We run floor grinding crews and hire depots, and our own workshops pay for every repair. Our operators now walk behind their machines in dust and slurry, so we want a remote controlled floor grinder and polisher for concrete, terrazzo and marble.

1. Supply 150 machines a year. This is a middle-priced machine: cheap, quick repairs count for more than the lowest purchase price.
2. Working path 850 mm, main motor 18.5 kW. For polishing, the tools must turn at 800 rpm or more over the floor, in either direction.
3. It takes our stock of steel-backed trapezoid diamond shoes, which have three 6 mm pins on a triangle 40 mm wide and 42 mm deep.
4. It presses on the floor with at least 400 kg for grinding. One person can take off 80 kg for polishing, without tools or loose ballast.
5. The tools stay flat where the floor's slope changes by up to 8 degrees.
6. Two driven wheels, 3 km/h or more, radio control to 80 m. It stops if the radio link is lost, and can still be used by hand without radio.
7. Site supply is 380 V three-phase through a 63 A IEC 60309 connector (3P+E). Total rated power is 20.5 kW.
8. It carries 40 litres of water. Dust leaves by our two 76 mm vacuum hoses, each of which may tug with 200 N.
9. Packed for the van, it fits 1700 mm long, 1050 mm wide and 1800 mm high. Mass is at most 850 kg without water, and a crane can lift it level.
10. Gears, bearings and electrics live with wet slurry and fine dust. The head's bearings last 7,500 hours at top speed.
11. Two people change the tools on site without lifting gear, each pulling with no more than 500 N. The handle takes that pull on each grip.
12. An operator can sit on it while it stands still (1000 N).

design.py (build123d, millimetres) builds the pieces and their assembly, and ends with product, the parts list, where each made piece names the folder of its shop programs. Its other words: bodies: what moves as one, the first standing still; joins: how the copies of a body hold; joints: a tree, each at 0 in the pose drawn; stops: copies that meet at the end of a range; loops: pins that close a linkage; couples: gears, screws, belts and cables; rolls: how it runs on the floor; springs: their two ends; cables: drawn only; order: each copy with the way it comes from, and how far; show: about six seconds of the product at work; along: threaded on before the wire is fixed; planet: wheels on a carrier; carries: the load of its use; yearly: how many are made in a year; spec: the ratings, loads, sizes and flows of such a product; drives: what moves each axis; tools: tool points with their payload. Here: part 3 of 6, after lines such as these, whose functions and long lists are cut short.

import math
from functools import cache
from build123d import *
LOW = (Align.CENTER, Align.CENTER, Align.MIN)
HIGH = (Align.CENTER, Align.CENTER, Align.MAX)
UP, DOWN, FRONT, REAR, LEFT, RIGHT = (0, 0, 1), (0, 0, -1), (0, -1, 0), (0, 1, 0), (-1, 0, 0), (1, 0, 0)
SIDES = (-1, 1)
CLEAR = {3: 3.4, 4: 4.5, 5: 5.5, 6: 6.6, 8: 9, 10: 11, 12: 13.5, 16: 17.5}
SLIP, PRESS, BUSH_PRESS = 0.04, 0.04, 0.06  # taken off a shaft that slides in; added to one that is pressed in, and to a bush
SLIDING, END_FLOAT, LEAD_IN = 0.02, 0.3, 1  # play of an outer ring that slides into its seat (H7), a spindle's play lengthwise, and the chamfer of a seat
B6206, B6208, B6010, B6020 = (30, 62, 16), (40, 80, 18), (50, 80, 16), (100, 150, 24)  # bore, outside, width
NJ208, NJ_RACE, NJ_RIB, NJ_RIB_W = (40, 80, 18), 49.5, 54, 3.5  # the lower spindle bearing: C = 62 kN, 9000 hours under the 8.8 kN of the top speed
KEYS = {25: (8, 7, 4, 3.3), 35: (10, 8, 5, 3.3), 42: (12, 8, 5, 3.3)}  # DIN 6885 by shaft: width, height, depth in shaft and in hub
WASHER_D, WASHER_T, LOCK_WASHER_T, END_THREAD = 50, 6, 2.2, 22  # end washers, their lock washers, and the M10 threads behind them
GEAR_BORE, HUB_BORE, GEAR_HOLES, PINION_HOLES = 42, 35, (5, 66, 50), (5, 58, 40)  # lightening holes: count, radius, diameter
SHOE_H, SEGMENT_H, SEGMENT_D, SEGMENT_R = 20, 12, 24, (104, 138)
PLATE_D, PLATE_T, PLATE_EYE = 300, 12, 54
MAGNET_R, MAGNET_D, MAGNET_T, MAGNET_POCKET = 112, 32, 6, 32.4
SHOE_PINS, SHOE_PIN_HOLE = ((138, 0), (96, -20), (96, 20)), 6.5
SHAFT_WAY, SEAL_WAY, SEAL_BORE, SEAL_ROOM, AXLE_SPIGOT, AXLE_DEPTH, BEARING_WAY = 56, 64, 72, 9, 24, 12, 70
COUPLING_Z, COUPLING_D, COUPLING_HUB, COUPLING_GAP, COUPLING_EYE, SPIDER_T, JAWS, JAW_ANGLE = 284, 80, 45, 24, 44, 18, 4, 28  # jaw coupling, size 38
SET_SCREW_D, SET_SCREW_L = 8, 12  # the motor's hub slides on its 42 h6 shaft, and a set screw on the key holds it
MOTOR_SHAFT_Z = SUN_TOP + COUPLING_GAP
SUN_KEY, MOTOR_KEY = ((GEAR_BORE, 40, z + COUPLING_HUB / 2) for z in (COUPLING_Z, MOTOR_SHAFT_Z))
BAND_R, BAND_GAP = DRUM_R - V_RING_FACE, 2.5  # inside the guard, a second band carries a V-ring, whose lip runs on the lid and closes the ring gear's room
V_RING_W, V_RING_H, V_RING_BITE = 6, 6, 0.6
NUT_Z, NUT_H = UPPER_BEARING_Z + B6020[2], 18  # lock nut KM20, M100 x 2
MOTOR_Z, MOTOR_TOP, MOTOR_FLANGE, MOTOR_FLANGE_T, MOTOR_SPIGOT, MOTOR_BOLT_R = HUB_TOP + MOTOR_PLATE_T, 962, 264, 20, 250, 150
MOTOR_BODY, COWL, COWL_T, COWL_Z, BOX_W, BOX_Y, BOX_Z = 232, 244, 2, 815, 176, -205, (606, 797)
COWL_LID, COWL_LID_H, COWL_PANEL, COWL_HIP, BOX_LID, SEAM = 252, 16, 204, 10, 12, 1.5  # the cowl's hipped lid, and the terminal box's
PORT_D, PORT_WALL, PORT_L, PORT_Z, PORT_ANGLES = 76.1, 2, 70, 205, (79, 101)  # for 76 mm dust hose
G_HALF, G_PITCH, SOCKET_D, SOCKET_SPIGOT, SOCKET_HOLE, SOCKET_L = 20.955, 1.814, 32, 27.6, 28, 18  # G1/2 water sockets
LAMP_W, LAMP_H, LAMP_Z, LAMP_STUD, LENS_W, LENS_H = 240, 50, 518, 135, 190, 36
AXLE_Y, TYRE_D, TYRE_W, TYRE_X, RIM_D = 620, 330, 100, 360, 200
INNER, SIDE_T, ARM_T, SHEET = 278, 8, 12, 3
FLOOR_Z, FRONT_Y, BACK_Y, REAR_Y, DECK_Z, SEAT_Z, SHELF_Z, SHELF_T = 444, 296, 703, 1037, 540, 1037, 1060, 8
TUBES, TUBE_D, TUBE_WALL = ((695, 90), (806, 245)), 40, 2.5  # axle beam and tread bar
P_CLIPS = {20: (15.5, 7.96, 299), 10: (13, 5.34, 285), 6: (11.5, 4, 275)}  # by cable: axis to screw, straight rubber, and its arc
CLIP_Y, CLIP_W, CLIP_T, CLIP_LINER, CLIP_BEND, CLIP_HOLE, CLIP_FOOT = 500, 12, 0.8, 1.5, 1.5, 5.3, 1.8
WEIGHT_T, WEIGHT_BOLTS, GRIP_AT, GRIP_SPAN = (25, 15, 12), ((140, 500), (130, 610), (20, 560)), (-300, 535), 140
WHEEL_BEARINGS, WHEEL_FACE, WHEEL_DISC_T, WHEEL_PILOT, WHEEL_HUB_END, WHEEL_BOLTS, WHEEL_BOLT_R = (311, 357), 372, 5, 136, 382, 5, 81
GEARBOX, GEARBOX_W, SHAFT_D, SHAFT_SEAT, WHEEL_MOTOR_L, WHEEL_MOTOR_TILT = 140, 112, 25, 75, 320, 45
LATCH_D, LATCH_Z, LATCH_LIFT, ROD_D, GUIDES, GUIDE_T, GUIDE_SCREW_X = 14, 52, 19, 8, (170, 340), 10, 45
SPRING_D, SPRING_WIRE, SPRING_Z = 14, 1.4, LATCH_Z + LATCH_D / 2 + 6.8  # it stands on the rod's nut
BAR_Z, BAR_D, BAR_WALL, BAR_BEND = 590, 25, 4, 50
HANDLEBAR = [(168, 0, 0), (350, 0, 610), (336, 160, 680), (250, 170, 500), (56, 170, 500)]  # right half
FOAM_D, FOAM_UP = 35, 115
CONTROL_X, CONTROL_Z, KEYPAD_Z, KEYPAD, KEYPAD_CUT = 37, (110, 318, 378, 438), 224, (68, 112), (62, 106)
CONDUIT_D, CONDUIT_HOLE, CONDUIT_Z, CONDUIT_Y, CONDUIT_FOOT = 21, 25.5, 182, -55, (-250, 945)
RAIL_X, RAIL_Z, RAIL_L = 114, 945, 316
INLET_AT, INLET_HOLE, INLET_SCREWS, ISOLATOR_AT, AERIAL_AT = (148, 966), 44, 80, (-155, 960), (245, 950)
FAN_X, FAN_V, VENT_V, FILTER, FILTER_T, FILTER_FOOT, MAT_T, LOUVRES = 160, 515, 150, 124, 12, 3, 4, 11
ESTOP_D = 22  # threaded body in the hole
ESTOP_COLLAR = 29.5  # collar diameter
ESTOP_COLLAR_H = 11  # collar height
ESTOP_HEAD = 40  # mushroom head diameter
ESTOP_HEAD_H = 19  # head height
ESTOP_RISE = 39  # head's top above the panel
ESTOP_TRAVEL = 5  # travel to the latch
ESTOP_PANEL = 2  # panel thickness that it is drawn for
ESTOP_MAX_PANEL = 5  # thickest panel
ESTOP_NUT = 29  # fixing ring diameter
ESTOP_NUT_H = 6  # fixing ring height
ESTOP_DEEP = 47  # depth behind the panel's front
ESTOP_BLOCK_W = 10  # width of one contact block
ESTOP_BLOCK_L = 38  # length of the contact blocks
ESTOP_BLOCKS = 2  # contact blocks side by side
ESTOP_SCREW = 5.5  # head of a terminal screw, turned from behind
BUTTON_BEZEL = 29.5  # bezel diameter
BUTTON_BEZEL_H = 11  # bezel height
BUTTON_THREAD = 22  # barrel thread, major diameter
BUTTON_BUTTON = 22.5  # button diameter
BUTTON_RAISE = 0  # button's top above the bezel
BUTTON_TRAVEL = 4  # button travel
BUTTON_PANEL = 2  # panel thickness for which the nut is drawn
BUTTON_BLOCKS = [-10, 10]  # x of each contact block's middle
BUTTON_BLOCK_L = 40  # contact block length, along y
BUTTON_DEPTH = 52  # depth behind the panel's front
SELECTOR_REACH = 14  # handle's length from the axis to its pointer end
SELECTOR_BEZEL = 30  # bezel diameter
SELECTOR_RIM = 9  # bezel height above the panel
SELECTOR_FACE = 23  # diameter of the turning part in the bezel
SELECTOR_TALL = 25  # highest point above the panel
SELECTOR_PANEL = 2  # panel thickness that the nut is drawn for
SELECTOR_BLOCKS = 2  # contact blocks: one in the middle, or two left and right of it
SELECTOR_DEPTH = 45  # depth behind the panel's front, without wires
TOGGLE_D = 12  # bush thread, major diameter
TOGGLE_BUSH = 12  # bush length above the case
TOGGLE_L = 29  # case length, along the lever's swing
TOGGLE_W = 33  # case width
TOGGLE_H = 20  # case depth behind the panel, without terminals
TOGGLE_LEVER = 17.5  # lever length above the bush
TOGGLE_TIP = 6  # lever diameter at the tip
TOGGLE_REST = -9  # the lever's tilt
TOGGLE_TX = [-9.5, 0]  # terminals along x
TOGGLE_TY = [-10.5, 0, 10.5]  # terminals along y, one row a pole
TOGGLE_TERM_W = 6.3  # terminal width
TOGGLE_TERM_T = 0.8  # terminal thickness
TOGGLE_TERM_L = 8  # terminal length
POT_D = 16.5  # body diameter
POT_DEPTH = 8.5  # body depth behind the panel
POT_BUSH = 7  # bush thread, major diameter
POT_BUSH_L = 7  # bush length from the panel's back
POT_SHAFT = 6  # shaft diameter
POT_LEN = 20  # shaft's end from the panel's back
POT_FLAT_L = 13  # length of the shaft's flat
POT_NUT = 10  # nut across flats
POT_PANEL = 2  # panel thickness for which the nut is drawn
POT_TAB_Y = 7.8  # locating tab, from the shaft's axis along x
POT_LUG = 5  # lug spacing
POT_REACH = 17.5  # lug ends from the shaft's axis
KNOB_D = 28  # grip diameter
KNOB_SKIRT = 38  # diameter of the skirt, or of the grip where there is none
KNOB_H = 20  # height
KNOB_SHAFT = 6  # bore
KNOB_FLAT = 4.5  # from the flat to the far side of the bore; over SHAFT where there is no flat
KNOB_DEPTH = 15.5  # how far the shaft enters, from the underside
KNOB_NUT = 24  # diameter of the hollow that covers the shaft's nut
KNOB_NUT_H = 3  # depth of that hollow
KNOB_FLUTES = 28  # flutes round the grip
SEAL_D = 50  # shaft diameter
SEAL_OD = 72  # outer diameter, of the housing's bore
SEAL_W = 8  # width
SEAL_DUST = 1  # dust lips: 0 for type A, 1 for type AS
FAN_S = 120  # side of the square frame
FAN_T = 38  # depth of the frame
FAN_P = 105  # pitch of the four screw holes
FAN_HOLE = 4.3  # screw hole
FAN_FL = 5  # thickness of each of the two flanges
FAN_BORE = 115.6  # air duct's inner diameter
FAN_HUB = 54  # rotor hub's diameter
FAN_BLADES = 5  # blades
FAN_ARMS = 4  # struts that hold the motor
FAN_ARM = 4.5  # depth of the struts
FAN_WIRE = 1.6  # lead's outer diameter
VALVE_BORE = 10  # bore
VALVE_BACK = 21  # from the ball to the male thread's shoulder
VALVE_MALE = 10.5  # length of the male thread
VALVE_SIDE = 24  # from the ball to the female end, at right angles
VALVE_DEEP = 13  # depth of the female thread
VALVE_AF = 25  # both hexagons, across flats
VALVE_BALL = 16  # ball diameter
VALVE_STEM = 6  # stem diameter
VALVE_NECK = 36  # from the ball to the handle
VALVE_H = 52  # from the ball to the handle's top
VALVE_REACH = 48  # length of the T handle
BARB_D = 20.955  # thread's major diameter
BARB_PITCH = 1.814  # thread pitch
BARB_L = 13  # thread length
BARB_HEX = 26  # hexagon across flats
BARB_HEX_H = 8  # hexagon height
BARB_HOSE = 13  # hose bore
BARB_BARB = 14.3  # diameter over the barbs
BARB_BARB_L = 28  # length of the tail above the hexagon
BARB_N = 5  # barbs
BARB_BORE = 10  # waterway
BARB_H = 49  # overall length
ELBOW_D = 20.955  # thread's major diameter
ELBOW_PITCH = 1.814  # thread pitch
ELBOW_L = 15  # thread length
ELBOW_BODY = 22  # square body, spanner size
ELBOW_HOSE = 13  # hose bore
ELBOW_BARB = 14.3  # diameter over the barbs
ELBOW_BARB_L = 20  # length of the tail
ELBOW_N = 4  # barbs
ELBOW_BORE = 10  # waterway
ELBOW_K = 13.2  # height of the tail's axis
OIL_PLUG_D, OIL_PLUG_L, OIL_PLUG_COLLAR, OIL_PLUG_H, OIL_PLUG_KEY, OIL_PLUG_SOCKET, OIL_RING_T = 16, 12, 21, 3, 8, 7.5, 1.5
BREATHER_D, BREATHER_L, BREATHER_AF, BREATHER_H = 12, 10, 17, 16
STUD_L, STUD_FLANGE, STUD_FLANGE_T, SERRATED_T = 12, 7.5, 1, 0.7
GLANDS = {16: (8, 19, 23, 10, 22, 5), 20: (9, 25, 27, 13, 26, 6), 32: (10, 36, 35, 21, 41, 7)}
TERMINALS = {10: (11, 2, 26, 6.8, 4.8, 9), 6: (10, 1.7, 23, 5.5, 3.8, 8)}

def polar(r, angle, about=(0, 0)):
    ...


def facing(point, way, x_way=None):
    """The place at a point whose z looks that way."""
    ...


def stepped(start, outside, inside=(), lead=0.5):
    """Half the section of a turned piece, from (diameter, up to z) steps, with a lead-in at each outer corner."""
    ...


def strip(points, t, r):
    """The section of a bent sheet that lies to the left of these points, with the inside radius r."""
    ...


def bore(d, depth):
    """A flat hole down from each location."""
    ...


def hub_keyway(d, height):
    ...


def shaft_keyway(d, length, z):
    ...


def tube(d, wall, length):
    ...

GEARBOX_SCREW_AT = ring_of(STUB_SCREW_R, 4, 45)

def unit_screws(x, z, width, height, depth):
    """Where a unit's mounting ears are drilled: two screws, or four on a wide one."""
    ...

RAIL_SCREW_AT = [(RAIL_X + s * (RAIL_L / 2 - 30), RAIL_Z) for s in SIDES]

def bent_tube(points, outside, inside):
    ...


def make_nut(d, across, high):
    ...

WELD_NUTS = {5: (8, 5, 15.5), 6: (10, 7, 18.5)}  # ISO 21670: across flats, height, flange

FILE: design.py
def make_weld_nut(d):
    across, high, flange = WELD_NUTS[d]
    with BuildPart() as nut:
        add(make_nut(d, across, high))
        add(tube(flange, (flange - d) / 2, 0.8))
    return nut.part


def make_washer(inside, outside, t):
    return tube(outside, (outside - inside) / 2, t)


def make_lock_washer():
    with BuildPart() as washer:
        add(make_washer(10.2, 18.1, LOCK_WASHER_T))
        with Locations(Location((8, 0, LOCK_WASHER_T / 2), (30, 0, 0))):
            Box(8, 0.5, 8, mode=Mode.SUBTRACT)
    return washer.part


def make_pin(d, length, lead=0.6):
    with BuildPart() as pin:
        Cylinder(d / 2, length, align=LOW)
        chamfer(pin.edges().filter_by(GeomType.CIRCLE), lead)
    return pin.part


def make_key(d, length):
    with BuildPart() as key:
        with BuildSketch():
            SlotOverall(length, KEYS[d][0])
        extrude(amount=KEYS[d][1])
    return key.part


@cache
def make_bearing_ring(size, outer):
    inside, outside, width = size
    split, rim, race = inside + 0.3 * (outside - inside), outside - 0.3 * (outside - inside), (0.3 * width, 0.7 * width)
    with BuildPart() as ring:
        with BuildSketch(Plane.XZ):
            if outer:
                Polygon(*stepped(0, [(outside, width)], [(rim, 0.6), (split + 0.06, race[0] + 0.03), (split - 2.94, race[1] - 0.03), (split + 0.06, width - 0.6), (rim, width)], 1), align=None)
            else:
                Polygon(*stepped(0, [(split, race[0]), (split - 3, race[1]), (split, width)], [(inside, width)], 1), align=None)
        revolve(axis=Axis.Z)
    return ring.part


def make_roller_ring(outer):
    inside, outside, width = NJ208
    with BuildPart() as ring:
        with BuildSketch(Plane.XZ):
            if outer:
                Polygon(*stepped(0, [(outside, width)], [(SEAL_WAY + 3, NJ_RIB_W), (NJ_RACE + 0.06, width - NJ_RIB_W), (SEAL_WAY + 3, width)], 1), align=None)
            else:
                Polygon(*stepped(0, [(NJ_RACE, width - NJ_RIB_W), (NJ_RIB, width)], [(inside, width)]), align=None)
        revolve(axis=Axis.Z)
    return ring.part


def make_lock_nut():
    with BuildPart() as nut:
        with BuildSketch(Plane.XZ):
            Polygon(*stepped(0, [(114, 2), (130, NUT_H)], [(B6020[0], NUT_H)]), align=None)
        revolve(axis=Axis.Z)
        with PolarLocations(65, 4):
            Box(8, 10, 2 * NUT_H, mode=Mode.SUBTRACT)
    return nut.part


def make_o_ring(r):
    with BuildPart() as ring:
        Torus(r, 1.5)
    return ring.part


def make_v_ring():
    """z = 0 is the face on which its lip runs; the lip is drawn a little into it."""
    body, lip = BAND_R + V_RING_W - 1, BAND_R + V_RING_W
    with BuildPart() as ring:
        with BuildSketch(Plane.XZ):
            Polygon((BAND_R, BAND_GAP), (lip - 1.5, -V_RING_BITE), (lip, -V_RING_BITE), (BAND_R + 2, BAND_GAP + 0.5), (body, BAND_GAP + 1), (body, BAND_GAP + V_RING_H), (BAND_R, BAND_GAP + V_RING_H), align=None)
        revolve(axis=Axis.Z)
    return ring.part


def make_oil_plug():
    with BuildPart() as plug:
        with BuildSketch(Plane.XZ):
            Polygon(*stepped(-OIL_PLUG_L, [(OIL_PLUG_D, 0), (OIL_PLUG_COLLAR, OIL_PLUG_H)]), align=None)
        revolve(axis=Axis.Z)
        with BuildSketch(Plane.XY.offset(OIL_PLUG_H)):
            RegularPolygon(OIL_PLUG_KEY / 2, 6, major_radius=False)
        extrude(amount=-OIL_PLUG_SOCKET, mode=Mode.SUBTRACT)
    return plug.part


def make_breather():
    with BuildPart() as breather:
        with BuildSketch(Plane.XZ):
            Polygon(*stepped(-BREATHER_L, [(BREATHER_D, 0), (BREATHER_D + 2, BREATHER_H)], [(5, BREATHER_H - 4), (0, BREATHER_H)]), align=None)
        revolve(axis=Axis.Z)
        with BuildSketch():
            RegularPolygon(BREATHER_AF / 2, 6, major_radius=False)
            Circle(5 / 2, mode=Mode.SUBTRACT)
        extrude(amount=5)
    return breather.part


def make_weld_stud():
    with BuildPart() as stud:
        with BuildSketch(Plane.XZ):
            Polygon(*stepped(0, [(STUD_FLANGE, STUD_FLANGE_T), (6, STUD_L)], lead=0), align=None)
        revolve(axis=Axis.Z)
    return stud.part


def make_gland(size):
    """Body, seal and dome nut as one; z = 0 lies on the wall."""
    thread_l, across, high, widest, *_ = GLANDS[size]
    with BuildPart() as gland:
        with BuildSketch(Plane.XZ):
            Polygon(*stepped(-thread_l, [(size, 0), (across - 1, high)], lead=0), align=None)
        revolve(axis=Axis.Z)
        fillet(gland.edges().group_by(Axis.Z)[-1], (across - widest) / 2 - 2)
        with BuildSketch(Plane.XY.offset(1), Plane.XY.offset(0.4 * high)):
            RegularPolygon(across / 2, 6, major_radius=False)
        extrude(amount=0.22 * high)
        Hole(widest / 2 + 0.4)
    return gland.part


def make_gland_nut(size):
    return make_nut(size, *GLANDS[size][-2:])


def make_latch_spring():
    return tube(SPRING_D, SPRING_WIRE, GUIDES[0] - SPRING_Z)


def make_ring_terminal(wire):
    """The wire leaves along x."""
    width, t, length, outside, inside, barrel = TERMINALS[wire]
    end = length - width / 2
    with BuildPart() as terminal:
        with BuildSketch():
            Circle(width / 2)
            with Locations((width / 4, 0)):
                Rectangle(width / 2 + 0.2, width)
            Circle(6.4 / 2, mode=Mode.SUBTRACT)
        extrude(amount=t)
        with BuildSketch(Plane.YZ.offset(width / 2)), Locations((0, t / 2)):
            RectangleRounded(width, t, 0.2 * t)
        with BuildSketch(Plane.YZ.offset(end - barrel)), Locations((0, outside / 2)):
            RectangleRounded(outside, outside, outside / 2 - 0.02)
        loft()
        with Locations(facing((end, 0, outside / 2), RIGHT)):
            Cylinder(outside / 2, barrel, align=HIGH)
            bore(inside, barrel)
    return terminal.part


def make_grommet(hole):
    """Its thin inner lip is pushed through the hole."""
    with BuildPart() as grommet:
        with BuildSketch(Plane.XZ):
            Polygon(*stepped(-SHEET - 2.2, [(hole + 3, -SHEET), (hole, 0), (hole + 8, 2.2)], [(hole - 8, 2.2)], 0.8), align=None)
        revolve(axis=Axis.Z)
    return grommet.part


def make_tube_plug():
    """Its ribs are drawn as they lie, pressed in by the tube."""
    inside = TUBE_D - 2 * TUBE_WALL
    ribs = [step for z in (-11.3, -8.5, -5.7, -2.8) for step in ((inside - 2.4, z), (inside, z + 0.9))]
    with BuildPart() as plug:
        with BuildSketch(Plane.XZ):
            Polygon(*stepped(-13, [*ribs, (inside - 2.4, 0), (TUBE_D, 5)], lead=0), align=None)
        revolve(axis=Axis.Z)
        bore(inside - 5.6, 13)
        fillet(plug.edges().group_by(Axis.Z)[-1], 2)
    return plug.part


def make_clip_band(d):
    """The cable runs along y; the screw is at +x."""
    screw = P_CLIPS[d][0]
    end, r, bend = screw + CLIP_W / 2, d / 2 + CLIP_LINER + CLIP_T / 2, CLIP_BEND + CLIP_T / 2
    axis, upper = r + CLIP_T / 2, CLIP_FOOT - CLIP_T / 2
    fall = math.degrees(math.asin((axis - upper - bend) / (r + bend)))
    knee = (r + bend) * math.cos(math.radians(fall))
    with BuildPart() as band:
        with BuildLine(Plane.XZ) as path:
            Line((end, CLIP_T / 2), (0, CLIP_T / 2))
            CenterArc((0, axis), r, -90, -270 - fall)
            CenterArc((knee, upper + bend), bend, 180 - fall, 90 + fall)
            Line((knee, upper), (end, upper))
        with BuildSketch(Plane((end, 0, CLIP_T / 2), x_dir=REAR, z_dir=LEFT)):
            Rectangle(CLIP_W, CLIP_T)
        sweep(path=path.line)
        with Locations((screw, 0)):
            Cylinder(CLIP_HOLE / 2, 10, mode=Mode.SUBTRACT)
        fillet(band.edges().filter_by(Axis.Z).group_by(Axis.X)[-1], 0.4 * CLIP_W)
    return band.part


def make_clip_liner(d):
    _, run, arc = P_CLIPS[d]
    with BuildPart() as liner:
        with BuildSketch(Plane.YZ) as channel:  # it grips the band's edges
            with Locations((0, (CLIP_T + CLIP_LINER - 0.8) / 2)):
                Rectangle(CLIP_W + 2.4, CLIP_T + CLIP_LINER + 0.8)
            with Locations((0, CLIP_T / 2)):
                Rectangle(CLIP_W + 0.1, CLIP_T + 0.1, mode=Mode.SUBTRACT)
            with Locations((0, -0.5)):
                Rectangle(CLIP_W - 4, 1.2, mode=Mode.SUBTRACT)
        extrude(amount=run)
        revolve(channel.sketch, axis=Axis((0, 0, d / 2 + CLIP_LINER + CLIP_T), REAR), revolution_arc=arc)
        split(bisect_by=Plane.XY)
    return liner.part


def make_fan_filter():
    """Its louvres shed water downward, in front of the mat"""
    pitch, deep = (FAN_S - 10) / LOUVRES, FILTER_T - MAT_T
    with BuildPart() as guard:
        with BuildSketch():
            RectangleRounded(FILTER, FILTER, 8)
            with GridLocations(FAN_P, FAN_P, 2, 2):
                Circle(CLEAR[4] / 2, mode=Mode.SUBTRACT)
        extrude(amount=FILTER_T)
        with BuildSketch(Plane.YZ), GridLocations(pitch, 0, LOUVRES - 1, 1):
            Polygon((0, MAT_T), (pitch - 2, MAT_T), (pitch - 2 - deep, FILTER_T), (-deep, FILTER_T), align=None)
        extrude(amount=FAN_P / 2 - 7, both=True, mode=Mode.SUBTRACT)
        Cylinder(FAN_S / 2 - 2, MAT_T, align=LOW, mode=Mode.SUBTRACT)
        with Locations((0, 0, FILTER_T)), GridLocations(FAN_P, FAN_P, 2, 2):
            bore(8, FILTER_T - FILTER_FOOT)
    return guard.part


def make_filter_mat():
    with BuildPart() as mat:
        Cylinder(FAN_S / 2 - 2, MAT_T, align=LOW)
    return mat.part


# Bought units


def sectors(count, start, angle):
    """The faces of a jaw coupling's jaws, or of its spider's arms."""
    with BuildSketch(mode=Mode.PRIVATE) as faces:
        with PolarLocations(0, count, start):
            Polygon((0, 0), polar(COUPLING_D, -angle / 2), polar(COUPLING_D, angle / 2), align=None)
        Circle(COUPLING_D / 2, mode=Mode.INTERSECT)
        Circle(COUPLING_EYE / 2, mode=Mode.SUBTRACT)
    return faces.sketch


def make_coupling_hub():
    """z = 0 lies at the shaft's end, and the jaws stand on it."""
    with BuildPart() as hub:
        with BuildSketch(Plane.XZ):
            Polygon(*stepped(-COUPLING_HUB, [(COUPLING_D, 0)], [(GEAR_BORE, 0)], 0), align=None)
        revolve(axis=Axis.Z)
        hub_keyway(GEAR_BORE, COUPLING_HUB)
        with Locations(facing((COUPLING_D / 2, 0, -COUPLING_HUB / 2), RIGHT)):
            bore(SET_SCREW_D, COUPLING_D / 2)
        extrude(sectors(JAWS, 90 / JAWS, JAW_ANGLE), (COUPLING_GAP + SPIDER_T) / 2, dir=UP)
    return hub.part


def make_coupling_spider():
    with BuildPart() as spider:
        extrude(sectors(2 * JAWS, 0, 180 / JAWS - JAW_ANGLE), SPIDER_T / 2, both=True)
        with BuildSketch():
            Circle(COUPLING_EYE / 2)
            Circle(COUPLING_EYE / 2 - 3, mode=Mode.SUBTRACT)
        extrude(amount=SPIDER_T / 2, both=True)
        with PolarLocations(COUPLING_D / 2 - 8, 2 * JAWS):  # pips keep the hubs apart
            Cylinder(2.5, COUPLING_GAP)
    return spider.part


def make_magnet():
    with BuildPart() as magnet:
        Cylinder(MAGNET_D / 2, MAGNET_T, align=LOW)
        with Locations(facing((0, 0, 0), DOWN)):
            CounterSinkHole(5.5 / 2, 11.6 / 2, counter_sink_angle=90)
    return magnet.part

def make_diamond_shoe():
    """Drawn about its tool plate's axis"""
    with BuildPart() as shoe:
        with BuildSketch(Plane.XY.offset(SEGMENT_H)) as outline:
            Polygon((86, -28), (150, -38), (150, 38), (86, 28), align=None)
            Circle(PLATE_D / 2, mode=Mode.INTERSECT)
            fillet(outline.vertices(), 4)
        extrude(amount=SHOE_H - SEGMENT_H)
        with Locations(*[(r - 0.2, 0) for r in SEGMENT_R]):
            Cylinder(SEGMENT_D / 2, SEGMENT_H, align=LOW)
        with Locations(*[(x, y, SHOE_H) for x, y in SHOE_PINS]):
            Cylinder(6 / 2, 6, align=LOW)
    return shoe.part


def octagon(across, cut):
    a, b = across / 2, across / 2 - cut
    return [(a, -b), (a, b), (b, a), (-b, a), (-a, b), (-a, -b), (-b, -a), (b, -a)]


COWL_SCREW_AT = [(s * COWL / 2, -60, 845) for s in SIDES]
COWL_LID_SCREW_AT = [(s * 84, -62) for s in SIDES]
BOX_SCREW_AT = [(s * (BOX_W / 2 - 12), z) for s in SIDES for z in (BOX_Z[0] + 24, BOX_Z[1] - 12)]
BOX_GLANDS = [(s * 40, -160, BOX_Z[0] - 22) for s in SIDES]


def make_motor_case():
    with BuildPart() as case:
        with BuildSketch(Plane.XY.offset(MOTOR_Z)):
            Polygon(*octagon(MOTOR_FLANGE, 10), align=None)
            with PolarLocations(MOTOR_BOLT_R, 4, 45):
                Circle(18 / 2, mode=Mode.SUBTRACT)
        extrude(amount=MOTOR_FLANGE_T)
        with BuildSketch(Plane.XY.offset(MOTOR_Z + MOTOR_FLANGE_T)):
            Polygon(*octagon(MOTOR_BODY, 44), align=None)
            with GridLocations(MOTOR_BODY, 22, 2, 6):
                Rectangle(10, 10, mode=Mode.SUBTRACT)
        extrude(amount=COWL_Z - MOTOR_Z - MOTOR_FLANGE_T)
        with Locations((0, 0, MOTOR_Z)):
            Cylinder((MOTOR_SPIGOT - SLIP) / 2, 5, align=HIGH)
        with BuildSketch(Plane.XZ):  # the rotor's room
            Polygon(*stepped(MOTOR_Z - 6, [(55.2, 479.8), (150, 780.2)], lead=0), align=None)
        revolve(axis=Axis.Z, mode=Mode.SUBTRACT)
        with BuildSketch(Plane.XZ.offset(MOTOR_BODY / 2 - 30)), Locations((0, BOX_Z[0])):
            RectangleRounded(BOX_W, BOX_Z[1] - BOX_Z[0], 8, align=(Align.CENTER, Align.MIN))
        extrude(amount=-BOX_Y - MOTOR_BODY / 2 + 30)
        fillet(case.edges().group_by(Axis.Y)[0], 3)
        with BuildSketch(Plane.XZ.offset(-BOX_Y - BOX_LID)), Locations((0, sum(BOX_Z) / 2)):  # the lid's seam
            Rectangle(BOX_W + 2, BOX_Z[1] - BOX_Z[0] + 2)
            RectangleRounded(BOX_W - 2 * SEAM, BOX_Z[1] - BOX_Z[0] - 2 * SEAM, 8 - SEAM, mode=Mode.SUBTRACT)
        extrude(amount=-SEAM, mode=Mode.SUBTRACT)
        with BuildSketch(Plane.XY.offset(COWL_Z - 20)):  # lugs for the cowl
            with Locations((0, COWL_SCREW_AT[0][1])), GridLocations(COWL - 2 * COWL_T - 16, 0, 2, 1):
                Rectangle(16, 22)
        extrude(amount=COWL_SCREW_AT[0][2] - COWL_Z + 32)
        with Locations(*[facing(p, (p[0], 0, 0)) for p in COWL_SCREW_AT]):
            bore(8, 16)
        with Locations(*BOX_GLANDS):
            Cylinder(17, 22, align=LOW)
        with Locations(*[facing((x, BOX_Y, z), FRONT) for x, z in BOX_SCREW_AT]):
            bore(5, 14)
    return case.part


def make_motor_cowl():
    with BuildPart() as cowl:
        with BuildSketch(Plane.XY.offset(MOTOR_TOP - COWL_HIP)):
            Polygon(*octagon(COWL_LID, 26), align=None)
        with BuildSketch(Plane.XY.offset(MOTOR_TOP)):
            Polygon(*octagon(COWL_PANEL, 8), align=None)
        loft(ruled=True)
        with BuildSketch(Plane.XY.offset(MOTOR_TOP - COWL_LID_H)):
            Polygon(*octagon(COWL_LID, 26), align=None)
        extrude(amount=COWL_LID_H - COWL_HIP)
        with BuildSketch(Plane.XY.offset(COWL_Z)):
            Polygon(*octagon(COWL, 24), align=None)
        extrude(amount=MOTOR_TOP - COWL_Z - COWL_LID_H)
        with BuildSketch(Plane.YZ):  # the fan's air scoop
            Polygon((-190, COWL_Z), (-100, COWL_Z), (-100, 932), (-COWL / 2, 932), (-190, 857), align=None)
        extrude(amount=96, both=True)
        with BuildSketch(Plane.XY.offset(COWL_Z)):
            Polygon(*octagon(COWL - 2 * COWL_T, 23), align=None)
        extrude(amount=MOTOR_TOP - COWL_Z - COWL_LID_H, mode=Mode.SUBTRACT)
        with Locations(facing((0, COWL / 2, 890), REAR, RIGHT)), GridLocations(15, 0, 12, 1):
            Box(8, 90, 2 * COWL_T, mode=Mode.SUBTRACT)  # air inlet
        with Locations(*[facing(p, (p[0], 0, 0)) for p in COWL_SCREW_AT]):
            bore(CLEAR[8], COWL_T)
        with Locations(*[(x, y, MOTOR_TOP) for x, y in COWL_LID_SCREW_AT]):
            bore(5, 12)
    return cowl.part


def make_motor_rotor():
    with BuildPart() as rotor:
        with BuildSketch(Plane.XZ):
            Polygon(*stepped(MOTOR_SHAFT_Z, [(GEAR_BORE - SLIDING, MOTOR_Z - 5.5), (55, 480), (148, 780)]), align=None)
        revolve(axis=Axis.Z)
        extrude(shaft_keyway(*MOTOR_KEY), 8, mode=Mode.SUBTRACT)
    return rotor.part


def make_lamp_case():
    """z = 0 lies on the inside of the hood's wall."""
    with BuildPart() as case:
        with BuildSketch():
            RectangleRounded(LAMP_W - 2, LAMP_H - 2, 3)
        extrude(amount=SHEET - 1)
        Box(LAMP_W, LAMP_H + 6, 50, align=HIGH)
        Box(2 * LAMP_STUD + 24, 30, 3, align=HIGH)
        with GridLocations(2 * LAMP_STUD, 0, 2, 1):
            bore(CLEAR[6], 3)
        with Locations((0, 0, -3)):
            Box(LENS_W, LENS_H, 10, align=LOW, mode=Mode.SUBTRACT)
    return case.part


def make_lamp_bezel():
    with BuildPart() as bezel:
        with BuildSketch(Plane.XY.offset(SHEET - 1)):
            RectangleRounded(LAMP_W - 2, LAMP_H - 2, 3)
            Rectangle(LAMP_W - 9, LAMP_H - 9, mode=Mode.SUBTRACT)
        extrude(amount=2)
    return bezel.part


def make_lamp_lens():
    with BuildPart() as lens:
        with Locations((0, 0, -3)):
            Box(LENS_W, LENS_H, 4, align=LOW)
        with Locations((0, 0, 1)), GridLocations(13, 16, 14, 2):
            Cone(2.5, 5.5, 3, align=HIGH, mode=Mode.SUBTRACT)
    return lens.part


def make_gear_motor_case():
    """z = 0 is its flange; the motor, with brake and encoder, lies along x"""
    with BuildPart() as case:
        with BuildSketch():
            RectangleRounded(GEARBOX, GEARBOX, 22)
        extrude(amount=-GEARBOX_W)
        with BuildSketch(Plane((GEARBOX / 2 - 22, 0, -GEARBOX_W / 2), x_dir=REAR, z_dir=RIGHT)):
            Polygon(*octagon(90, 10), align=None)
        extrude(amount=WHEEL_MOTOR_L - GEARBOX / 2 - 48)
        with Locations(facing((WHEEL_MOTOR_L - 70, 0, -GEARBOX_W / 2), RIGHT)):
            Cylinder(42, 55, align=LOW)
            Cylinder(11, 70, align=LOW)
        Hole(45.1 / 2)
        with Locations((0, 0, -GEARBOX_W / 2)):
            Cylinder(55, 30.2, mode=Mode.SUBTRACT)
        with Locations(*GEARBOX_SCREW_AT):
            bore(10, 20)
    return case.part


def make_gear_motor_output():
    with BuildPart() as output:
        with BuildSketch(Plane.XZ):
            Polygon(*stepped(-GEARBOX_W - 1, [(45, -GEARBOX_W / 2 - 15), (108, -GEARBOX_W / 2 + 15), (45, 0)], [(SHAFT_D, 0)]), align=None)
        revolve(axis=Axis.Z)
        hub_keyway(SHAFT_D, GEARBOX_W + 1)
    return output.part


def make_tyre():
    with BuildPart() as tyre:
        with BuildSketch(Plane.XZ) as section:
            with Locations((RIM_D / 2, 0)):
                Rectangle((TYRE_D - RIM_D) / 2, TYRE_W, align=(Align.MIN, Align.CENTER))
            fillet(section.vertices().group_by(Axis.X)[-1], 20)
        revolve(axis=Axis.Z)
        for s in SIDES:
            with Locations((0, 0, s * 32)), PolarLocations(TYRE_D / 2, 20, 4.5 * s + 9):
                Box(20, 14, 50, mode=Mode.SUBTRACT)
    return tyre.part


def make_rim():
    face = WHEEL_FACE - TYRE_X
    with BuildPart() as rim:
        with BuildSketch(Plane.XZ):
            Polygon(*stepped(-TYRE_W / 2 - 3, [(RIM_D + 20, -TYRE_W / 2), (RIM_D, TYRE_W / 2), (RIM_D + 20, TYRE_W / 2 + 3)], [(RIM_D - 6, face), (WHEEL_PILOT, face + WHEEL_DISC_T), (RIM_D - 6, TYRE_W / 2 + 3)]), align=None)
        revolve(axis=Axis.Z)
        with PolarLocations(WHEEL_BOLT_R, WHEEL_BOLTS, 180 / WHEEL_BOLTS):
            Hole(CLEAR[10] / 2)
    return rim.part


def make_bow_grip():
    with BuildPart() as grip:
        with BuildLine(Plane.XZ) as path:
            FilletPolyline((-GRIP_SPAN / 2, 0), (-GRIP_SPAN / 2, 30), (GRIP_SPAN / 2, 30), (GRIP_SPAN / 2, 0), radius=14)
        with BuildSketch(), Locations((-GRIP_SPAN / 2, 0)):
            Circle(8)
        sweep(path=path.line)
        with Locations(*[facing((s * GRIP_SPAN / 2, 0, 0), DOWN) for s in SIDES]):
            bore(8, 15)
    return grip.part


def grip_plane(s):
    """The plane of the handlebar's last bend."""
    top, corner, end = (Vector(s * x, y, z) for x, y, z in HANDLEBAR[2:])
    return Plane(corner, x_dir=end - corner, z_dir=(end - corner).cross(top - corner))


def make_foam_grip():
    top, corner, end = (grip_plane(1).to_local_coords(Vector(p)) for p in HANDLEBAR[2:])
    with BuildPart() as grip:
        add(bent_tube([top.normalized() * FOAM_UP, corner, end], FOAM_D, BAR_D))
        with Locations(facing(end, RIGHT)):
            Cylinder(FOAM_D / 2, 3, align=LOW)
    return grip.part


def make_tank_cap():
    with BuildPart() as cap:
        with BuildSketch(Plane.XZ):
            Polygon(*stepped(-18, [(PORT_D - 2 * PORT_WALL, 0), (90, 14)], [(62, 8), (2, 14)], 1.5), align=None)
        revolve(axis=Axis.Z)
    return cap.part


HANDSET_T, HANDSET_FACE, HANDSET_WINDOW, HANDSET_KEYS = 40, (0, -30, 66, 126), (0, 78, 54, 24), [(s * 18, y) for y in (14, -30, -70) for s in SIDES]
HANDSET_BEZEL = (0, 78, 88, 42)  # the sunk field round the display
HANDSET_MAGNETS = ((0, -70), (0, 60))


def make_handset_case():
    """Two magnets, glued into its back, hold it on the cabinet."""
    with BuildPart() as case:
        with BuildSketch() as outline:
            half = [(44, -118), (44, 42), (53, 60), (53, 104), (46, 122), (36, 122), (36, 106)]
            Polygon(*half, *[(-x, y) for x, y in half[::-1]], align=None)
            fillet(outline.vertices().filter_by_position(Axis.Y, -120, 105), 10)
        extrude(amount=HANDSET_T)
        chamfer(case.edges().group_by(Axis.Z)[-1], 3)
        with BuildSketch(Plane.XY.offset(HANDSET_T)), Locations(HANDSET_BEZEL[:2]):
            RectangleRounded(*HANDSET_BEZEL[2:], 6)
        extrude(amount=-1.5, mode=Mode.SUBTRACT)
        for x, y, width, height in (HANDSET_FACE, HANDSET_WINDOW):
            with Locations((x, y, HANDSET_T)):
                Box(width, height, 6, mode=Mode.SUBTRACT)
        with Locations(facing((-20, 106, HANDSET_T / 2), REAR)):
            Cylinder(9, 8, align=LOW)
        with Locations(*HANDSET_MAGNETS):
            Cylinder(MAGNET_D / 2, MAGNET_T, align=LOW, mode=Mode.SUBTRACT)
    return case.part


def make_handset_inlay(x, y, width, height):
    with BuildPart() as inlay:
        with Locations((x, y, HANDSET_T - 3)):
            Box(width, height, 1, align=LOW)
    return inlay.part


def make_small_knob(d, high, tip=0):
    with BuildPart() as knob:
        Cylinder(d / 2, high, align=LOW)
        fillet(knob.edges().group_by(Axis.Z)[-1], 2)
        if tip:
            Cylinder(2.5, tip, align=LOW)
    return knob.part


def make_keypad():
    with BuildPart() as keypad:
        with BuildSketch():
            RectangleRounded(*KEYPAD, 4)
        extrude(amount=8)
        Box(KEYPAD_CUT[0] - 0.4, KEYPAD_CUT[1] - 0.4, 20, align=HIGH)
        with Locations((0, -28, 8)):
            Box(54, 40, 3, mode=Mode.SUBTRACT)  # display
    return keypad.part


def make_keypad_keys():
    with BuildPart() as keys:
        with Locations((0, 26, 8)):
            Box(56, 46, 0.5, align=LOW)
            with GridLocations(18, 15, 3, 3):
                Cylinder(6, 2, align=LOW)
    return keys.part


def make_conduit_fitting():
    with BuildPart() as fitting:
        with BuildSketch(Plane.XZ):
            Polygon(*stepped(-10, [(25, 0), (28, 22)]), align=None)
        revolve(axis=Axis.Z)
        with BuildSketch():
            RegularPolygon(15, 6, major_radius=False)
        extrude(amount=7)
        Hole(19 / 2)
        with Locations((0, 0, 22)):
            bore(CONDUIT_D + 0.4, 16)
    return fitting.part


def make_inlet_case():
    """IEC 60309, 63 A, angled; its pins face the rear."""
    with BuildPart() as case:
        with Locations(facing((0, 2, 46), REAR)):
            Cylinder(34, 96)
        fillet(case.edges().group_by(Axis.Y)[0], 28)
        with BuildSketch():
            RectangleRounded(INLET_SCREWS + 16, INLET_SCREWS + 16, 8)
            with GridLocations(INLET_SCREWS, INLET_SCREWS, 2, 2):
                Circle(CLEAR[5] / 2, mode=Mode.SUBTRACT)
        extrude(amount=5)
        Cylinder(30, 40, align=LOW)
        Cylinder(INLET_HOLE / 2 - 1, 22, align=HIGH)
    return case.part


def make_inlet_collar():
    with BuildPart() as collar:
        with Locations(facing((0, 50, 46), REAR)):
            Cylinder(40, 45, align=LOW)
            with Locations((0, 0, 5)):
                Cylinder(35, 40, align=LOW, mode=Mode.SUBTRACT)
                with PolarLocations(18, 4):
                    Cylinder(4, 32, align=LOW)
    return collar.part


def make_isolator_handle():
    with BuildPart() as handle:
        with BuildSketch():
            RectangleRounded(64, 64, 6)
        extrude(amount=6)
        Cylinder(26, 14, align=LOW)
        Box(52, 12, 30, align=LOW)
        Cylinder(22 / 2, SHELF_T + 12, align=HIGH)
    return handle.part


def make_isolator_switch():
    with BuildPart() as switch:
        with Locations((0, 0, -SHELF_T)):
            Box(54, 70, 64, align=HIGH)
            bore(22, 14)
    return switch.part


def make_aerial():
    with BuildPart() as aerial:
        with BuildSketch(Plane.XZ):
            Polygon(*stepped(-SHELF_T - 6, [(12, 0), (26, 10), (14, 50)], lead=1), align=None)
        revolve(axis=Axis.Z)
    return aerial.part


def make_unit(x, z, width, height, depth):
    """A converter, supply, driver or receiver, with mounting ears and a row of vents on its face"""
    with BuildPart() as unit:
        Box(width, height, depth, align=LOW)
        chamfer(unit.edges().filter_by(Axis.Y).group_by(Axis.Z)[-1], 4)
        Box(width, height + 32, 2, align=LOW)
        with Locations(*[(x - u, v - z) for u, v in unit_screws(x, z, width, height, depth)]):
            Hole(CLEAR[5] / 2)
        with Locations((0, 0.1 * height, depth)), GridLocations(0, 9, 1, int(height / 30)):
            Box(width - 24, 4, 4, mode=Mode.SUBTRACT)  # vents
    return unit.part


def make_rail():
    """Top hat rail 35 x 7.5"""
    with BuildPart() as rail:
        with BuildSketch(Plane.YZ):
            add(strip([(-17.5, 6.5), (-13.5, 6.5), (-13.5, 0), (13.5, 0), (13.5, 6.5), (17.5, 6.5)], 1, 0.5))
        extrude(amount=RAIL_L / 2, both=True)
        with Locations(*[(x - RAIL_X, 0) for x, _ in RAIL_SCREW_AT]):
            Hole(CLEAR[5] / 2)
    return rail.part


def make_rail_unit(x, width, height, depth):
    """Switchgear whose foot hooks behind the rail's flanges"""
    with BuildPart() as unit:
        with Locations((0, 0, 4)):
            Box(width, height, depth - 4, align=LOW)
            Box(width, 45, depth + 2, align=LOW)
        with BuildSketch(Plane.YZ):
            Polygon((-17.6, 4), (17.6, 4), (16.9, 6.4), (17.6, 6.4), (17.6, 7.5), (-17.6, 7.5), (-17.6, 6.4), (-16.9, 6.4), align=None)
        extrude(amount=width, both=True, mode=Mode.SUBTRACT)
    return unit.part


# Catalogue parts


def make_estop_body():
    with BuildPart() as body:
        Cylinder(ESTOP_COLLAR / 2, ESTOP_COLLAR_H, align=LOW)
        fillet(body.edges().group_by(Axis.Z)[-1], 1.2)
        Cylinder(ESTOP_D / 2, ESTOP_MAX_PANEL + ESTOP_NUT_H + 2, rotation=(180, 0, 0), align=LOW)
        with Locations((0, 0, ESTOP_COLLAR_H)):
            Cylinder(0.41 * ESTOP_D + 0.15, 2 * ESTOP_TRAVEL + 2, mode=Mode.SUBTRACT)  # the head's stem slides here
    return body.part


def make_estop_head():
    with BuildPart() as head:
        with Locations((0, 0, ESTOP_RISE - ESTOP_HEAD_H / 2)):
            Cylinder(ESTOP_HEAD / 2, ESTOP_HEAD_H)
        fillet(head.edges().group_by(Axis.Z)[-1], 0.5 * ESTOP_HEAD_H)
        fillet(head.edges().group_by(Axis.Z)[0], 1.5)
        with Locations((0, 0, ESTOP_COLLAR_H - 0.8)):
            Cylinder(0.41 * ESTOP_D, ESTOP_RISE - ESTOP_COLLAR_H - 2, align=LOW)
        with BuildSketch(Plane.XY.offset(ESTOP_RISE)), PolarLocations(0, 3):  # arrows that show the way to turn
            SlotArc(CenterArc((0, 0), 0.19 * ESTOP_HEAD, 0, 60, mode=Mode.PRIVATE), 0.035 * ESTOP_HEAD)
        extrude(amount=-0.7, mode=Mode.SUBTRACT)
    return head.part


def make_estop_nut():
    with BuildPart() as nut:
        with Locations((0, 0, -ESTOP_PANEL - ESTOP_NUT_H / 2)):
            Cylinder(ESTOP_NUT / 2, ESTOP_NUT_H)
            with PolarLocations(ESTOP_NUT / 2, 12):
                Cylinder(0.05 * ESTOP_NUT, ESTOP_NUT_H, mode=Mode.SUBTRACT)
            Cylinder(ESTOP_D / 2, ESTOP_NUT_H, mode=Mode.SUBTRACT)
    return nut.part


def make_estop_contacts():
    top = -ESTOP_MAX_PANEL - ESTOP_NUT_H - 2
    with BuildPart() as contacts:
        with Locations((0, 0, top - 3)):
            Box(ESTOP_COLLAR, ESTOP_COLLAR, 6)  # coupling on the body's end
        fillet(contacts.edges().filter_by(Axis.Z), 2)
        with Locations((0, 0, (top - 6 - ESTOP_DEEP) / 2)):
            with GridLocations(ESTOP_BLOCK_W, 0, ESTOP_BLOCKS, 1):
                Box(ESTOP_BLOCK_W - 0.3, ESTOP_BLOCK_L, ESTOP_DEEP + top - 6)
        with GridLocations(ESTOP_BLOCK_W, ESTOP_BLOCK_L, ESTOP_BLOCKS, 2), Locations((0, 0, 8 - ESTOP_DEEP)):
            Box(4.5, 12, 4.5, mode=Mode.SUBTRACT)  # the wire goes in at the block's end
        with GridLocations(ESTOP_BLOCK_W, ESTOP_BLOCK_L - 10, ESTOP_BLOCKS, 2):
            with Locations((0, 0, -ESTOP_DEEP)):
                Cylinder(ESTOP_SCREW / 2 + 0.5, 6, mode=Mode.SUBTRACT)
            with Locations((0, 0, 2.2 - ESTOP_DEEP)):
                Cylinder(ESTOP_SCREW / 2, 2.4)  # terminal screw, sunk
    return contacts.part


def make_button_barrel():
    with BuildPart() as barrel:
        with Locations((0, 0, BUTTON_BEZEL_H / 2)):
            Cylinder(BUTTON_BEZEL / 2, BUTTON_BEZEL_H)
        chamfer(barrel.edges().sort_by(Axis.Z)[-1], 2.2)
        with Locations((0, 0, -9)):
            Cylinder(BUTTON_THREAD / 2, 18)
        with Locations((0, 0, 1)):
            Cylinder(BUTTON_BUTTON / 2 + 0.15, 20, align=LOW, mode=Mode.SUBTRACT)
        with Locations((0, BUTTON_THREAD / 2, -0.8)):
            Box(3, 2.4, 1.6)  # key for the notch in the panel
    return barrel.part


def make_button_cap():
    with BuildPart() as button:
        with Locations((0, 0, 1.2 + BUTTON_TRAVEL)):
            Cylinder(BUTTON_BUTTON / 2, BUTTON_BEZEL_H + BUTTON_RAISE - 1.2 - BUTTON_TRAVEL, align=LOW)
        fillet(button.edges().sort_by(Axis.Z)[-1], 0.8)
    return button.part


def make_button_nut():
    with BuildPart() as nut:
        with BuildSketch(Plane.XY.offset(-BUTTON_PANEL)):
            Circle(14)
            with PolarLocations(14, 12):
                Circle(1, mode=Mode.SUBTRACT)  # grips for the ring spanner
            Circle(BUTTON_THREAD / 2, mode=Mode.SUBTRACT)
        extrude(amount=-5)
    return nut.part


def make_button_blocks():
    with BuildPart() as blocks:
        with BuildSketch(Plane.XY.offset(-14)):
            RectangleRounded(30, BUTTON_BLOCK_L, 2)  # collar that clips on the barrel
        extrude(amount=-10)
        with Locations((0, 0, -14)):
            Cylinder(BUTTON_THREAD / 2, 8, mode=Mode.SUBTRACT)
        with Locations(*[(x, 0, -12 - BUTTON_DEPTH / 2) for x in BUTTON_BLOCKS]):
            Box(9.6, BUTTON_BLOCK_L - 2, BUTTON_DEPTH - 24)
        with Locations(*[(x, s * (BUTTON_BLOCK_L / 2 - 6), -BUTTON_DEPTH) for x in BUTTON_BLOCKS for s in (-1, 1)]):
            Cylinder(3.3, 8, mode=Mode.SUBTRACT)  # terminal screws
        with Locations(*[(x, s * (BUTTON_BLOCK_L / 2 - 6), -BUTTON_DEPTH + 3) for x in BUTTON_BLOCKS for s in (-1, 1)]):
            Cylinder(2.8, 2.4)
            Box(6, 0.8, 1.2, align=HIGH, mode=Mode.SUBTRACT)
    return blocks.part


def make_selector_head():
    with BuildPart() as head:
        with Locations((0, 0, SELECTOR_RIM / 2)):
            Cylinder(SELECTOR_BEZEL / 2, SELECTOR_RIM)
        chamfer(head.edges().group_by(Axis.Z)[-1], 1.5)
        with Locations((0, 0, -8)):
            Cylinder(11, 16)  # M22 barrel through the panel
        with Locations((0, 11.5, -0.4 * SELECTOR_PANEL)):
            Box(3, 2.4, 0.8 * SELECTOR_PANEL)  # lug that sits in the hole's notch
        with Locations((0, 0, SELECTOR_RIM / 2 + 1)):
            Cylinder(SELECTOR_FACE / 2 + 0.15, SELECTOR_RIM - 2, mode=Mode.SUBTRACT)  # pocket for the turning part
        with Locations((0, 0, -9)):
            Cylinder(8, 14, mode=Mode.SUBTRACT)
    return head.part


def make_selector_nut():
    with BuildPart() as nut:
        with Locations((0, 0, -SELECTOR_PANEL - 2.5)):
            Cylinder(14.3, 5)
            Cylinder(11, 5, mode=Mode.SUBTRACT)
            with PolarLocations(14.6, 12):
                Cylinder(1.2, 5, mode=Mode.SUBTRACT)  # grips for the ring spanner
    return nut.part


def make_selector_handle():
    with BuildPart() as handle:
        with Locations((0, 0, SELECTOR_RIM / 2 + 1.25)):
            Cylinder(SELECTOR_FACE / 2, SELECTOR_RIM - 1.5)
        with BuildSketch(Plane.XY.offset(SELECTOR_RIM + 0.3)):
            with Locations((0, (SELECTOR_REACH - 13) / 2)):
                RectangleRounded(8, SELECTOR_REACH + 13, 3.5)
        extrude(amount=SELECTOR_TALL - SELECTOR_RIM - 0.3, taper=3)
        fillet(handle.edges().group_by(Axis.Z)[-1], 0.8)
        with Locations((0, SELECTOR_REACH / 2 + 1, SELECTOR_TALL)):
            Box(1.6, SELECTOR_REACH - 5, 1, mode=Mode.SUBTRACT)  # white pointer line
    return handle.part


def make_selector_contacts():
    deep = SELECTOR_DEPTH - 20
    with BuildPart() as block:
        with Locations((0, 0, -16)):
            Box(30, 34, 8)  # carrier, clamped on the barrel
        with Locations((0, 0, -14)):
            Cylinder(11, 4, mode=Mode.SUBTRACT)
        with Locations((0, 0, -20 - deep / 2)):
            with GridLocations(20, 1, SELECTOR_BLOCKS, 1):  # three places, 10 apart; of two blocks the middle stays free
                Box(9.8, 40, deep)
        with Locations((0, 0, -SELECTOR_DEPTH)):
            with GridLocations(20, 30, SELECTOR_BLOCKS, 2):
                Cylinder(3.3, 8, mode=Mode.SUBTRACT)
        with Locations((0, 0, -SELECTOR_DEPTH + 3)):
            with GridLocations(20, 30, SELECTOR_BLOCKS, 2):
                Cylinder(2.9, 2)  # terminal screws
                with Locations((0, 0, -1)):
                    Box(5, 0.8, 1.2, mode=Mode.SUBTRACT)
        with Locations((0, 0, -SELECTOR_DEPTH + 8)):
            with GridLocations(20, 40, SELECTOR_BLOCKS, 2):
                Box(5, 8, 4, mode=Mode.SUBTRACT)  # wire entries
    return block.part


def make_toggle_bush():
    pivot = TOGGLE_BUSH - 0.35 * TOGGLE_D
    with BuildPart() as bush:
        with Locations((0, 0, -0.3)):
            Box(TOGGLE_L, TOGGLE_W, 0.6)  # steel cover over the case
        with Locations((0, 0, TOGGLE_BUSH / 2)):
            Cylinder(TOGGLE_D / 2, TOGGLE_BUSH)
        chamfer(bush.edges().group_by(Axis.Z)[-1], 0.07 * TOGGLE_D)
        with Locations((TOGGLE_D / 2, 0, TOGGLE_BUSH / 2 + 0.5)):
            Box(0.15 * TOGGLE_D, 0.16 * TOGGLE_D, TOGGLE_BUSH, mode=Mode.SUBTRACT)  # keyway for the tabbed washer
        with Locations((0, 0, pivot - 0.4 * TOGGLE_D)):
            Cylinder(0.36 * TOGGLE_D + 0.05, TOGGLE_BUSH, align=LOW, mode=Mode.SUBTRACT)
    return bush.part


def make_toggle_case():
    with BuildPart() as case:
        with Locations((0, 0, -TOGGLE_H / 2 - 0.3)):
            Box(TOGGLE_L - 0.4, TOGGLE_W - 0.4, TOGGLE_H - 0.6)
        chamfer(case.edges().group_by(Axis.Z)[0], 0.04 * TOGGLE_L)
    return case.part


def make_toggle_lever():
    pivot = TOGGLE_BUSH - 0.35 * TOGGLE_D
    reach = TOGGLE_BUSH - pivot + TOGGLE_LEVER - TOGGLE_TIP / 2
    with BuildPart() as lever:
        with Locations(Location((0, 0, pivot), (0, TOGGLE_REST, 0))):
            Sphere(0.36 * TOGGLE_D)  # turns in the bush
            Cone(0.17 * TOGGLE_D, TOGGLE_TIP / 2, reach, align=LOW)
            with Locations((0, 0, reach)):
                Sphere(TOGGLE_TIP / 2)
    return lever.part


def make_toggle_terminals():
    with BuildPart() as terminals:
        with Locations(*[(x, y, -TOGGLE_H - TOGGLE_TERM_L / 2) for x in TOGGLE_TX for y in TOGGLE_TY]):
            Box(TOGGLE_TERM_T, TOGGLE_TERM_W, TOGGLE_TERM_L)
        with Locations(*[Location((x, y, -TOGGLE_H - 0.65 * TOGGLE_TERM_L), (0, 90, 0)) for x in TOGGLE_TX for y in TOGGLE_TY]):
            Cylinder(0.55 + 0.04 * TOGGLE_TERM_W, 2 * TOGGLE_TERM_T, mode=Mode.SUBTRACT)
    return terminals.part


def make_pot_body():
    with BuildPart() as body:
        with Locations((0, 0, -POT_DEPTH / 2)):
            Cylinder(POT_D / 2, POT_DEPTH)
        fillet(body.edges().sort_by(Axis.Z)[0], 0.8)
        with Locations((0, -POT_REACH / 2 + 2.5, -2.6)):  # the track's board, with the lugs riveted on
            Box(3 * POT_LUG - 1, POT_REACH - 5, 1.4)
        with Locations(*[(x, -POT_REACH / 2, -3.55) for x in (-POT_LUG, 0, POT_LUG)]):
            Box(2.2, POT_REACH, 0.5)
        with Locations(*[(x, 1 - POT_REACH, -3.55) for x in (-POT_LUG, 0, POT_LUG)]):
            Cylinder(0.6, 1, mode=Mode.SUBTRACT)
        with Locations((0, 0, POT_BUSH_L / 2)):
            Cylinder(POT_BUSH / 2, POT_BUSH_L)
        chamfer(body.edges().sort_by(Axis.Z)[-1], 0.3)
        with Locations((POT_TAB_Y, 0, 0.5)):
            Box(0.9, 2.4, 2)  # bent from the front plate
        with Locations((0, 0, -1.5)):
            Cylinder(POT_SHAFT / 2 + 0.06, POT_BUSH_L + 2, align=LOW, mode=Mode.SUBTRACT)
    return body.part


def make_pot_shaft():
    with BuildPart() as shaft:
        with Locations((0, 0, POT_LEN / 2 - 0.7)):
            Cylinder(POT_SHAFT / 2, POT_LEN + 1.4)
        chamfer(shaft.edges().sort_by(Axis.Z)[-1], 0.5)
        with Locations((0, KNOB_FLAT - POT_SHAFT / 2 + 5, POT_LEN)):
            Box(10, 10, POT_FLAT_L, align=HIGH, mode=Mode.SUBTRACT)
    return shaft.part


def make_pot_nut():
    with BuildPart() as nut:
        with BuildSketch(Plane.XY.offset(POT_PANEL)):
            Circle(POT_NUT / 2 + 0.8)  # washer
        extrude(amount=0.5)
        with BuildSketch(Plane.XY.offset(POT_PANEL + 0.5)):
            RegularPolygon(POT_NUT / 2, 6, major_radius=False)
        extrude(amount=2)
        with Locations((0, 0, POT_PANEL)):
            Cylinder(POT_BUSH / 2 + 0.03, 10, mode=Mode.SUBTRACT)
    return nut.part


def make_speed_knob():
    with BuildPart() as knob:
        Cylinder(KNOB_SKIRT / 2, 1.5, align=LOW)
        with Locations((0, 0, 1.5)):
            Cone(KNOB_SKIRT / 2, KNOB_D / 2, 1.5, align=LOW)
        with BuildSketch(Plane.XY.offset(3)):
            Circle(KNOB_D / 2)
            with PolarLocations(KNOB_D / 2 + 0.25, KNOB_FLUTES, 180 / KNOB_FLUTES):
                Circle(0.055 * KNOB_D + 0.1, mode=Mode.SUBTRACT)
        extrude(amount=KNOB_H - 4)
        with Locations((0, 0, KNOB_H - 1)):
            Cone(KNOB_D / 2, KNOB_D / 2 - 0.8, 1, align=LOW)
        Cylinder(KNOB_NUT / 2, KNOB_NUT_H, align=LOW, mode=Mode.SUBTRACT)
        if KNOB_NUT > 11:  # larger knobs are hollow round the hub
            with BuildSketch():
                Circle(KNOB_NUT / 2)
                Circle(4.75, mode=Mode.SUBTRACT)
            extrude(amount=KNOB_H - 2.5, mode=Mode.SUBTRACT)
        with BuildSketch():
            Circle(KNOB_SHAFT / 2)
            with Locations((0, KNOB_FLAT)):
                Rectangle(KNOB_SHAFT, KNOB_SHAFT, mode=Mode.SUBTRACT)  # the shaft's flat
        extrude(amount=KNOB_DEPTH, mode=Mode.SUBTRACT)
        with Locations((0, 0.25 * KNOB_D, KNOB_H - 0.4)):
            Box(1.2, 0.3 * KNOB_D, 0.4, align=LOW, mode=Mode.SUBTRACT)  # pointer
    return knob.part


def make_shaft_seal():
    r, h, w = SEAL_D / 2, (SEAL_OD - SEAL_D) / 2, SEAL_W  # h is the room between shaft and housing
    ring = [(0.93, 0), (1, 0.1), (1, 0.9), (0.93, 1), (0.76, 1), (0.72, 0.95), (0.72, 0.28)]
    # the lip touches the shaft at 0.72 of the width: steep (45 deg) on the oil side, shallow (25 deg) on the air side
    lip = [(0.3, 0.28), (0.25, 0.42), (0.3, 0.56), (0.3, 0.76), (0.36, 0.8), (0.36, 0.88), (0.3, 0.95), (0.23, 0.95), (0, 0.72), (0.205, 0.28), (0.22, 0)]
    with BuildPart() as seal:
        with BuildSketch(Plane.XZ):
            with BuildLine():
                Polyline(*[(r + a * h, b * w) for a, b in ring], *[(r + a * w, b * w) for a, b in lip], close=True)
            make_face()
            with Locations((r + 0.34 * w, 0.66 * w)):
                Circle(0.07 * w)  # the garter spring, in its groove, a little to the air side of the edge
            if SEAL_DUST:
                with BuildLine():
                    Polyline(*[(r + a * w, b * w) for a, b in [(0.25, 0.02), (0.25, 0.2), (0, 0.1), (0, 0.04)]], close=True)
                make_face()
        revolve(axis=Axis.Z)
    return seal.part


def make_fan_frame():
    with BuildPart() as frame:
        with BuildSketch(Plane.XY, Plane.XY.offset(FAN_T - FAN_FL)):
            RectangleRounded(FAN_S, FAN_S, (FAN_S - FAN_P) * 0.42)
        extrude(amount=FAN_FL)
        with Locations((0, 0, FAN_T / 2)):
            Cylinder(FAN_S / 2 - 0.2, FAN_T)
            Cylinder(FAN_BORE / 2, FAN_T, mode=Mode.SUBTRACT)
        with Locations((0, 0, FAN_ARM / 2)):
            Cylinder(FAN_HUB / 2, FAN_ARM)  # motor's base, with the circuit board inside
        reach = (FAN_BORE + 1 - FAN_HUB) / 2 + 1
        for k in range(FAN_ARMS):
            with Locations(Location((0, 0, 0), (0, 0, 360 / FAN_ARMS * k - 90)) * Location((FAN_HUB / 2 - 1 + reach / 2, 0, FAN_ARM / 2))):
                Box(reach, 2 * FAN_WIRE + 1.4, FAN_ARM)
        with Locations(*[(x, y, FAN_T / 2) for x in (-FAN_P / 2, FAN_P / 2) for y in (-FAN_P / 2, FAN_P / 2)]):
            Cylinder(FAN_HOLE / 2, FAN_T, mode=Mode.SUBTRACT)
        with Locations((0, -FAN_HUB / 2 + 1 - FAN_S / 2, FAN_WIRE / 2)):
            Box(2 * FAN_WIRE + 0.1, FAN_S, FAN_WIRE + 0.1, mode=Mode.SUBTRACT)  # the leads' channel, out through the flange
    return frame.part


def make_fan_rotor():
    low, high = FAN_ARM + 0.4, FAN_T - 0.5
    tall, tip = high - low - 0.8, FAN_BORE / 2 - 0.012 * FAN_S - 0.1
    with BuildPart() as blade:
        for r, lean in ((FAN_HUB / 2 - 0.6, 48), (tip + 2, 28)):
            c, s = math.cos(math.radians(lean)), math.sin(math.radians(lean))
            half = tall / s / 2 * 0.94
            with BuildSketch(Plane((r, 0, (low + high) / 2), (0, c, s), (1, 0, 0))):
                with BuildLine():
                    ThreePointArc((-half, 0), (0, half * 0.14 + 0.5 + FAN_S / 150), (half, 0))
                    ThreePointArc((half, 0), (0, half * 0.14), (-half, 0))
                make_face()
        loft()
        with Locations((0, 0, (low + high) / 2)):
            Cylinder(tip, high - low, mode=Mode.INTERSECT)
    with BuildPart() as rotor:
        with Locations((0, 0, (low + high) / 2)):
            Cylinder(FAN_HUB / 2, high - low)
        fillet(rotor.edges().group_by(Axis.Z)[-1], FAN_HUB * 0.04)
        for k in range(FAN_BLADES):
            add(blade.part.rotate(Axis.Z, 360 / FAN_BLADES * k))
    return rotor.part


def make_fan_leads():
    start, end = -FAN_HUB / 2 + 0.9, -FAN_S / 2 - 12  # the first 12 mm of about 300
    with BuildPart() as leads:
        with Locations(*[Location((x, (start + end) / 2, FAN_WIRE / 2), (90, 0, 0)) for x in (-FAN_WIRE / 2, FAN_WIRE / 2)]):
            Cylinder(FAN_WIRE / 2 - 0.02, start - end)
    return leads.part


def make_valve_body():
    """The water comes in along z, and leaves along x."""
    with BuildPart() as body:
        with BuildSketch(Plane.XZ):
            Polygon(*stepped(-VALVE_BACK - VALVE_MALE, [(G_HALF, -VALVE_BACK), (VALVE_AF - 1, VALVE_AF / 2), (VALVE_STEM + 7, VALVE_NECK - 0.3)], [(VALVE_BORE, 0), (VALVE_STEM + 0.2, VALVE_NECK - 0.3)], 1), align=None)
        revolve(axis=Axis.Z)
        with BuildSketch(Plane.XY.offset(-VALVE_BACK), Plane.YZ.offset(VALVE_SIDE - 7)):
            RegularPolygon(VALVE_AF / 2, 6, major_radius=False)
            Circle(VALVE_BORE / 2, mode=Mode.SUBTRACT)
        extrude(amount=7)
        with Locations(facing((VALVE_SIDE, 0, 0), RIGHT)):
            Cylinder(VALVE_AF / 2 - 1, VALVE_SIDE - VALVE_BORE / 2 - 1, align=HIGH)
            bore(G_HALF, VALVE_DEEP)
            bore(VALVE_BORE, VALVE_SIDE)
        Sphere(VALVE_BALL / 2 + 0.15, mode=Mode.SUBTRACT)
    return body.part


def make_valve_handle():
    """With its stem, and the ball, which is bored round a corner."""
    with BuildPart() as handle:
        Sphere(VALVE_BALL / 2)
        Cylinder(VALVE_STEM / 2, VALVE_NECK, align=LOW)
        with Locations(Location(), facing((0, 0, 0), LEFT)):
            bore(VALVE_BORE - 0.2, VALVE_BALL)
        Sphere(VALVE_BORE / 2, mode=Mode.SUBTRACT)
        with BuildSketch(Plane.XY.offset(VALVE_NECK)):
            Circle(VALVE_STEM / 2 + 5)
            SlotOverall(VALVE_REACH, 8)
        extrude(amount=VALVE_H - VALVE_NECK)
        fillet(handle.faces().sort_by(Axis.Z)[-1].edges(), 2)
    return handle.part


def make_barb_fitting():
    with BuildPart() as fitting:
        with BuildSketch():
            RegularPolygon(BARB_HEX / 2, 6, major_radius=False)
        extrude(amount=BARB_HEX_H)
        Cone(BARB_HEX * 0.475 + 1.732 * BARB_HEX_H, BARB_HEX * 0.475, BARB_HEX_H, align=LOW, mode=Mode.INTERSECT)  # corners turned off
        with Locations((0, 0, -BARB_PITCH)):
            Cylinder(BARB_D / 2, BARB_L - BARB_PITCH, align=HIGH)
        chamfer(fitting.edges().group_by(Axis.Z)[0], 0.6 * BARB_PITCH)
        Cylinder(BARB_D / 2 - 0.65 * BARB_PITCH, BARB_PITCH, align=HIGH)  # the thread's run-out
        neck = 0.2 * BARB_BARB_L  # a plain neck, then the barbs
        pitch = (BARB_BARB_L - neck) / BARB_N
        with Locations((0, 0, BARB_HEX_H)):
            Cylinder(BARB_HOSE / 2, neck, align=LOW)
        with Locations(*[(0, 0, BARB_HEX_H + neck + k * pitch) for k in range(BARB_N)]):
            Cone(BARB_BARB / 2, BARB_HOSE / 2 - 0.1, pitch, align=LOW)
        Cylinder(BARB_BORE / 2, 3 * BARB_H, mode=Mode.SUBTRACT)
    return fitting.part

def make_elbow_fitting():
    with BuildPart() as fitting:
        Box(ELBOW_BODY, ELBOW_BODY, 1.1 * ELBOW_BODY, align=LOW)
        fillet(fitting.faces().sort_by(Axis.X)[0].edges().sort_by(Axis.Z)[-1], 0.45 * ELBOW_BODY)  # the bend's back
        chamfer(fitting.edges().filter_by(Axis.Z), 0.1 * ELBOW_BODY)
        Cylinder(ELBOW_D / 2, ELBOW_L, align=HIGH)
        chamfer(fitting.edges().group_by(Axis.Z)[0], 0.6 * ELBOW_PITCH)
        neck = 0.2 * ELBOW_BARB_L  # a plain neck, then the barbs
        pitch = (ELBOW_BARB_L - neck) / ELBOW_N
        with Locations(Location((ELBOW_BODY / 2, 0, ELBOW_K), (0, 90, 0))):
            Cylinder(ELBOW_HOSE / 2, neck, align=LOW)
        with Locations(*[Location((ELBOW_BODY / 2 + neck + k * pitch, 0, ELBOW_K), (0, 90, 0)) for k in range(ELBOW_N)]):
            Cone(ELBOW_BARB / 2, ELBOW_HOSE / 2 - 0.1, pitch, align=LOW)
        with Locations((0, 0, ELBOW_K)):  # the waterway
            Cylinder(ELBOW_BORE / 2, ELBOW_K + ELBOW_L, align=HIGH, mode=Mode.SUBTRACT)
            Sphere(ELBOW_BORE / 2, mode=Mode.SUBTRACT)
        with Locations(Location((0, 0, ELBOW_K), (0, 90, 0))):
            Cylinder(ELBOW_BORE / 2, ELBOW_BODY + ELBOW_BARB_L, align=LOW, mode=Mode.SUBTRACT)
    return fitting.part
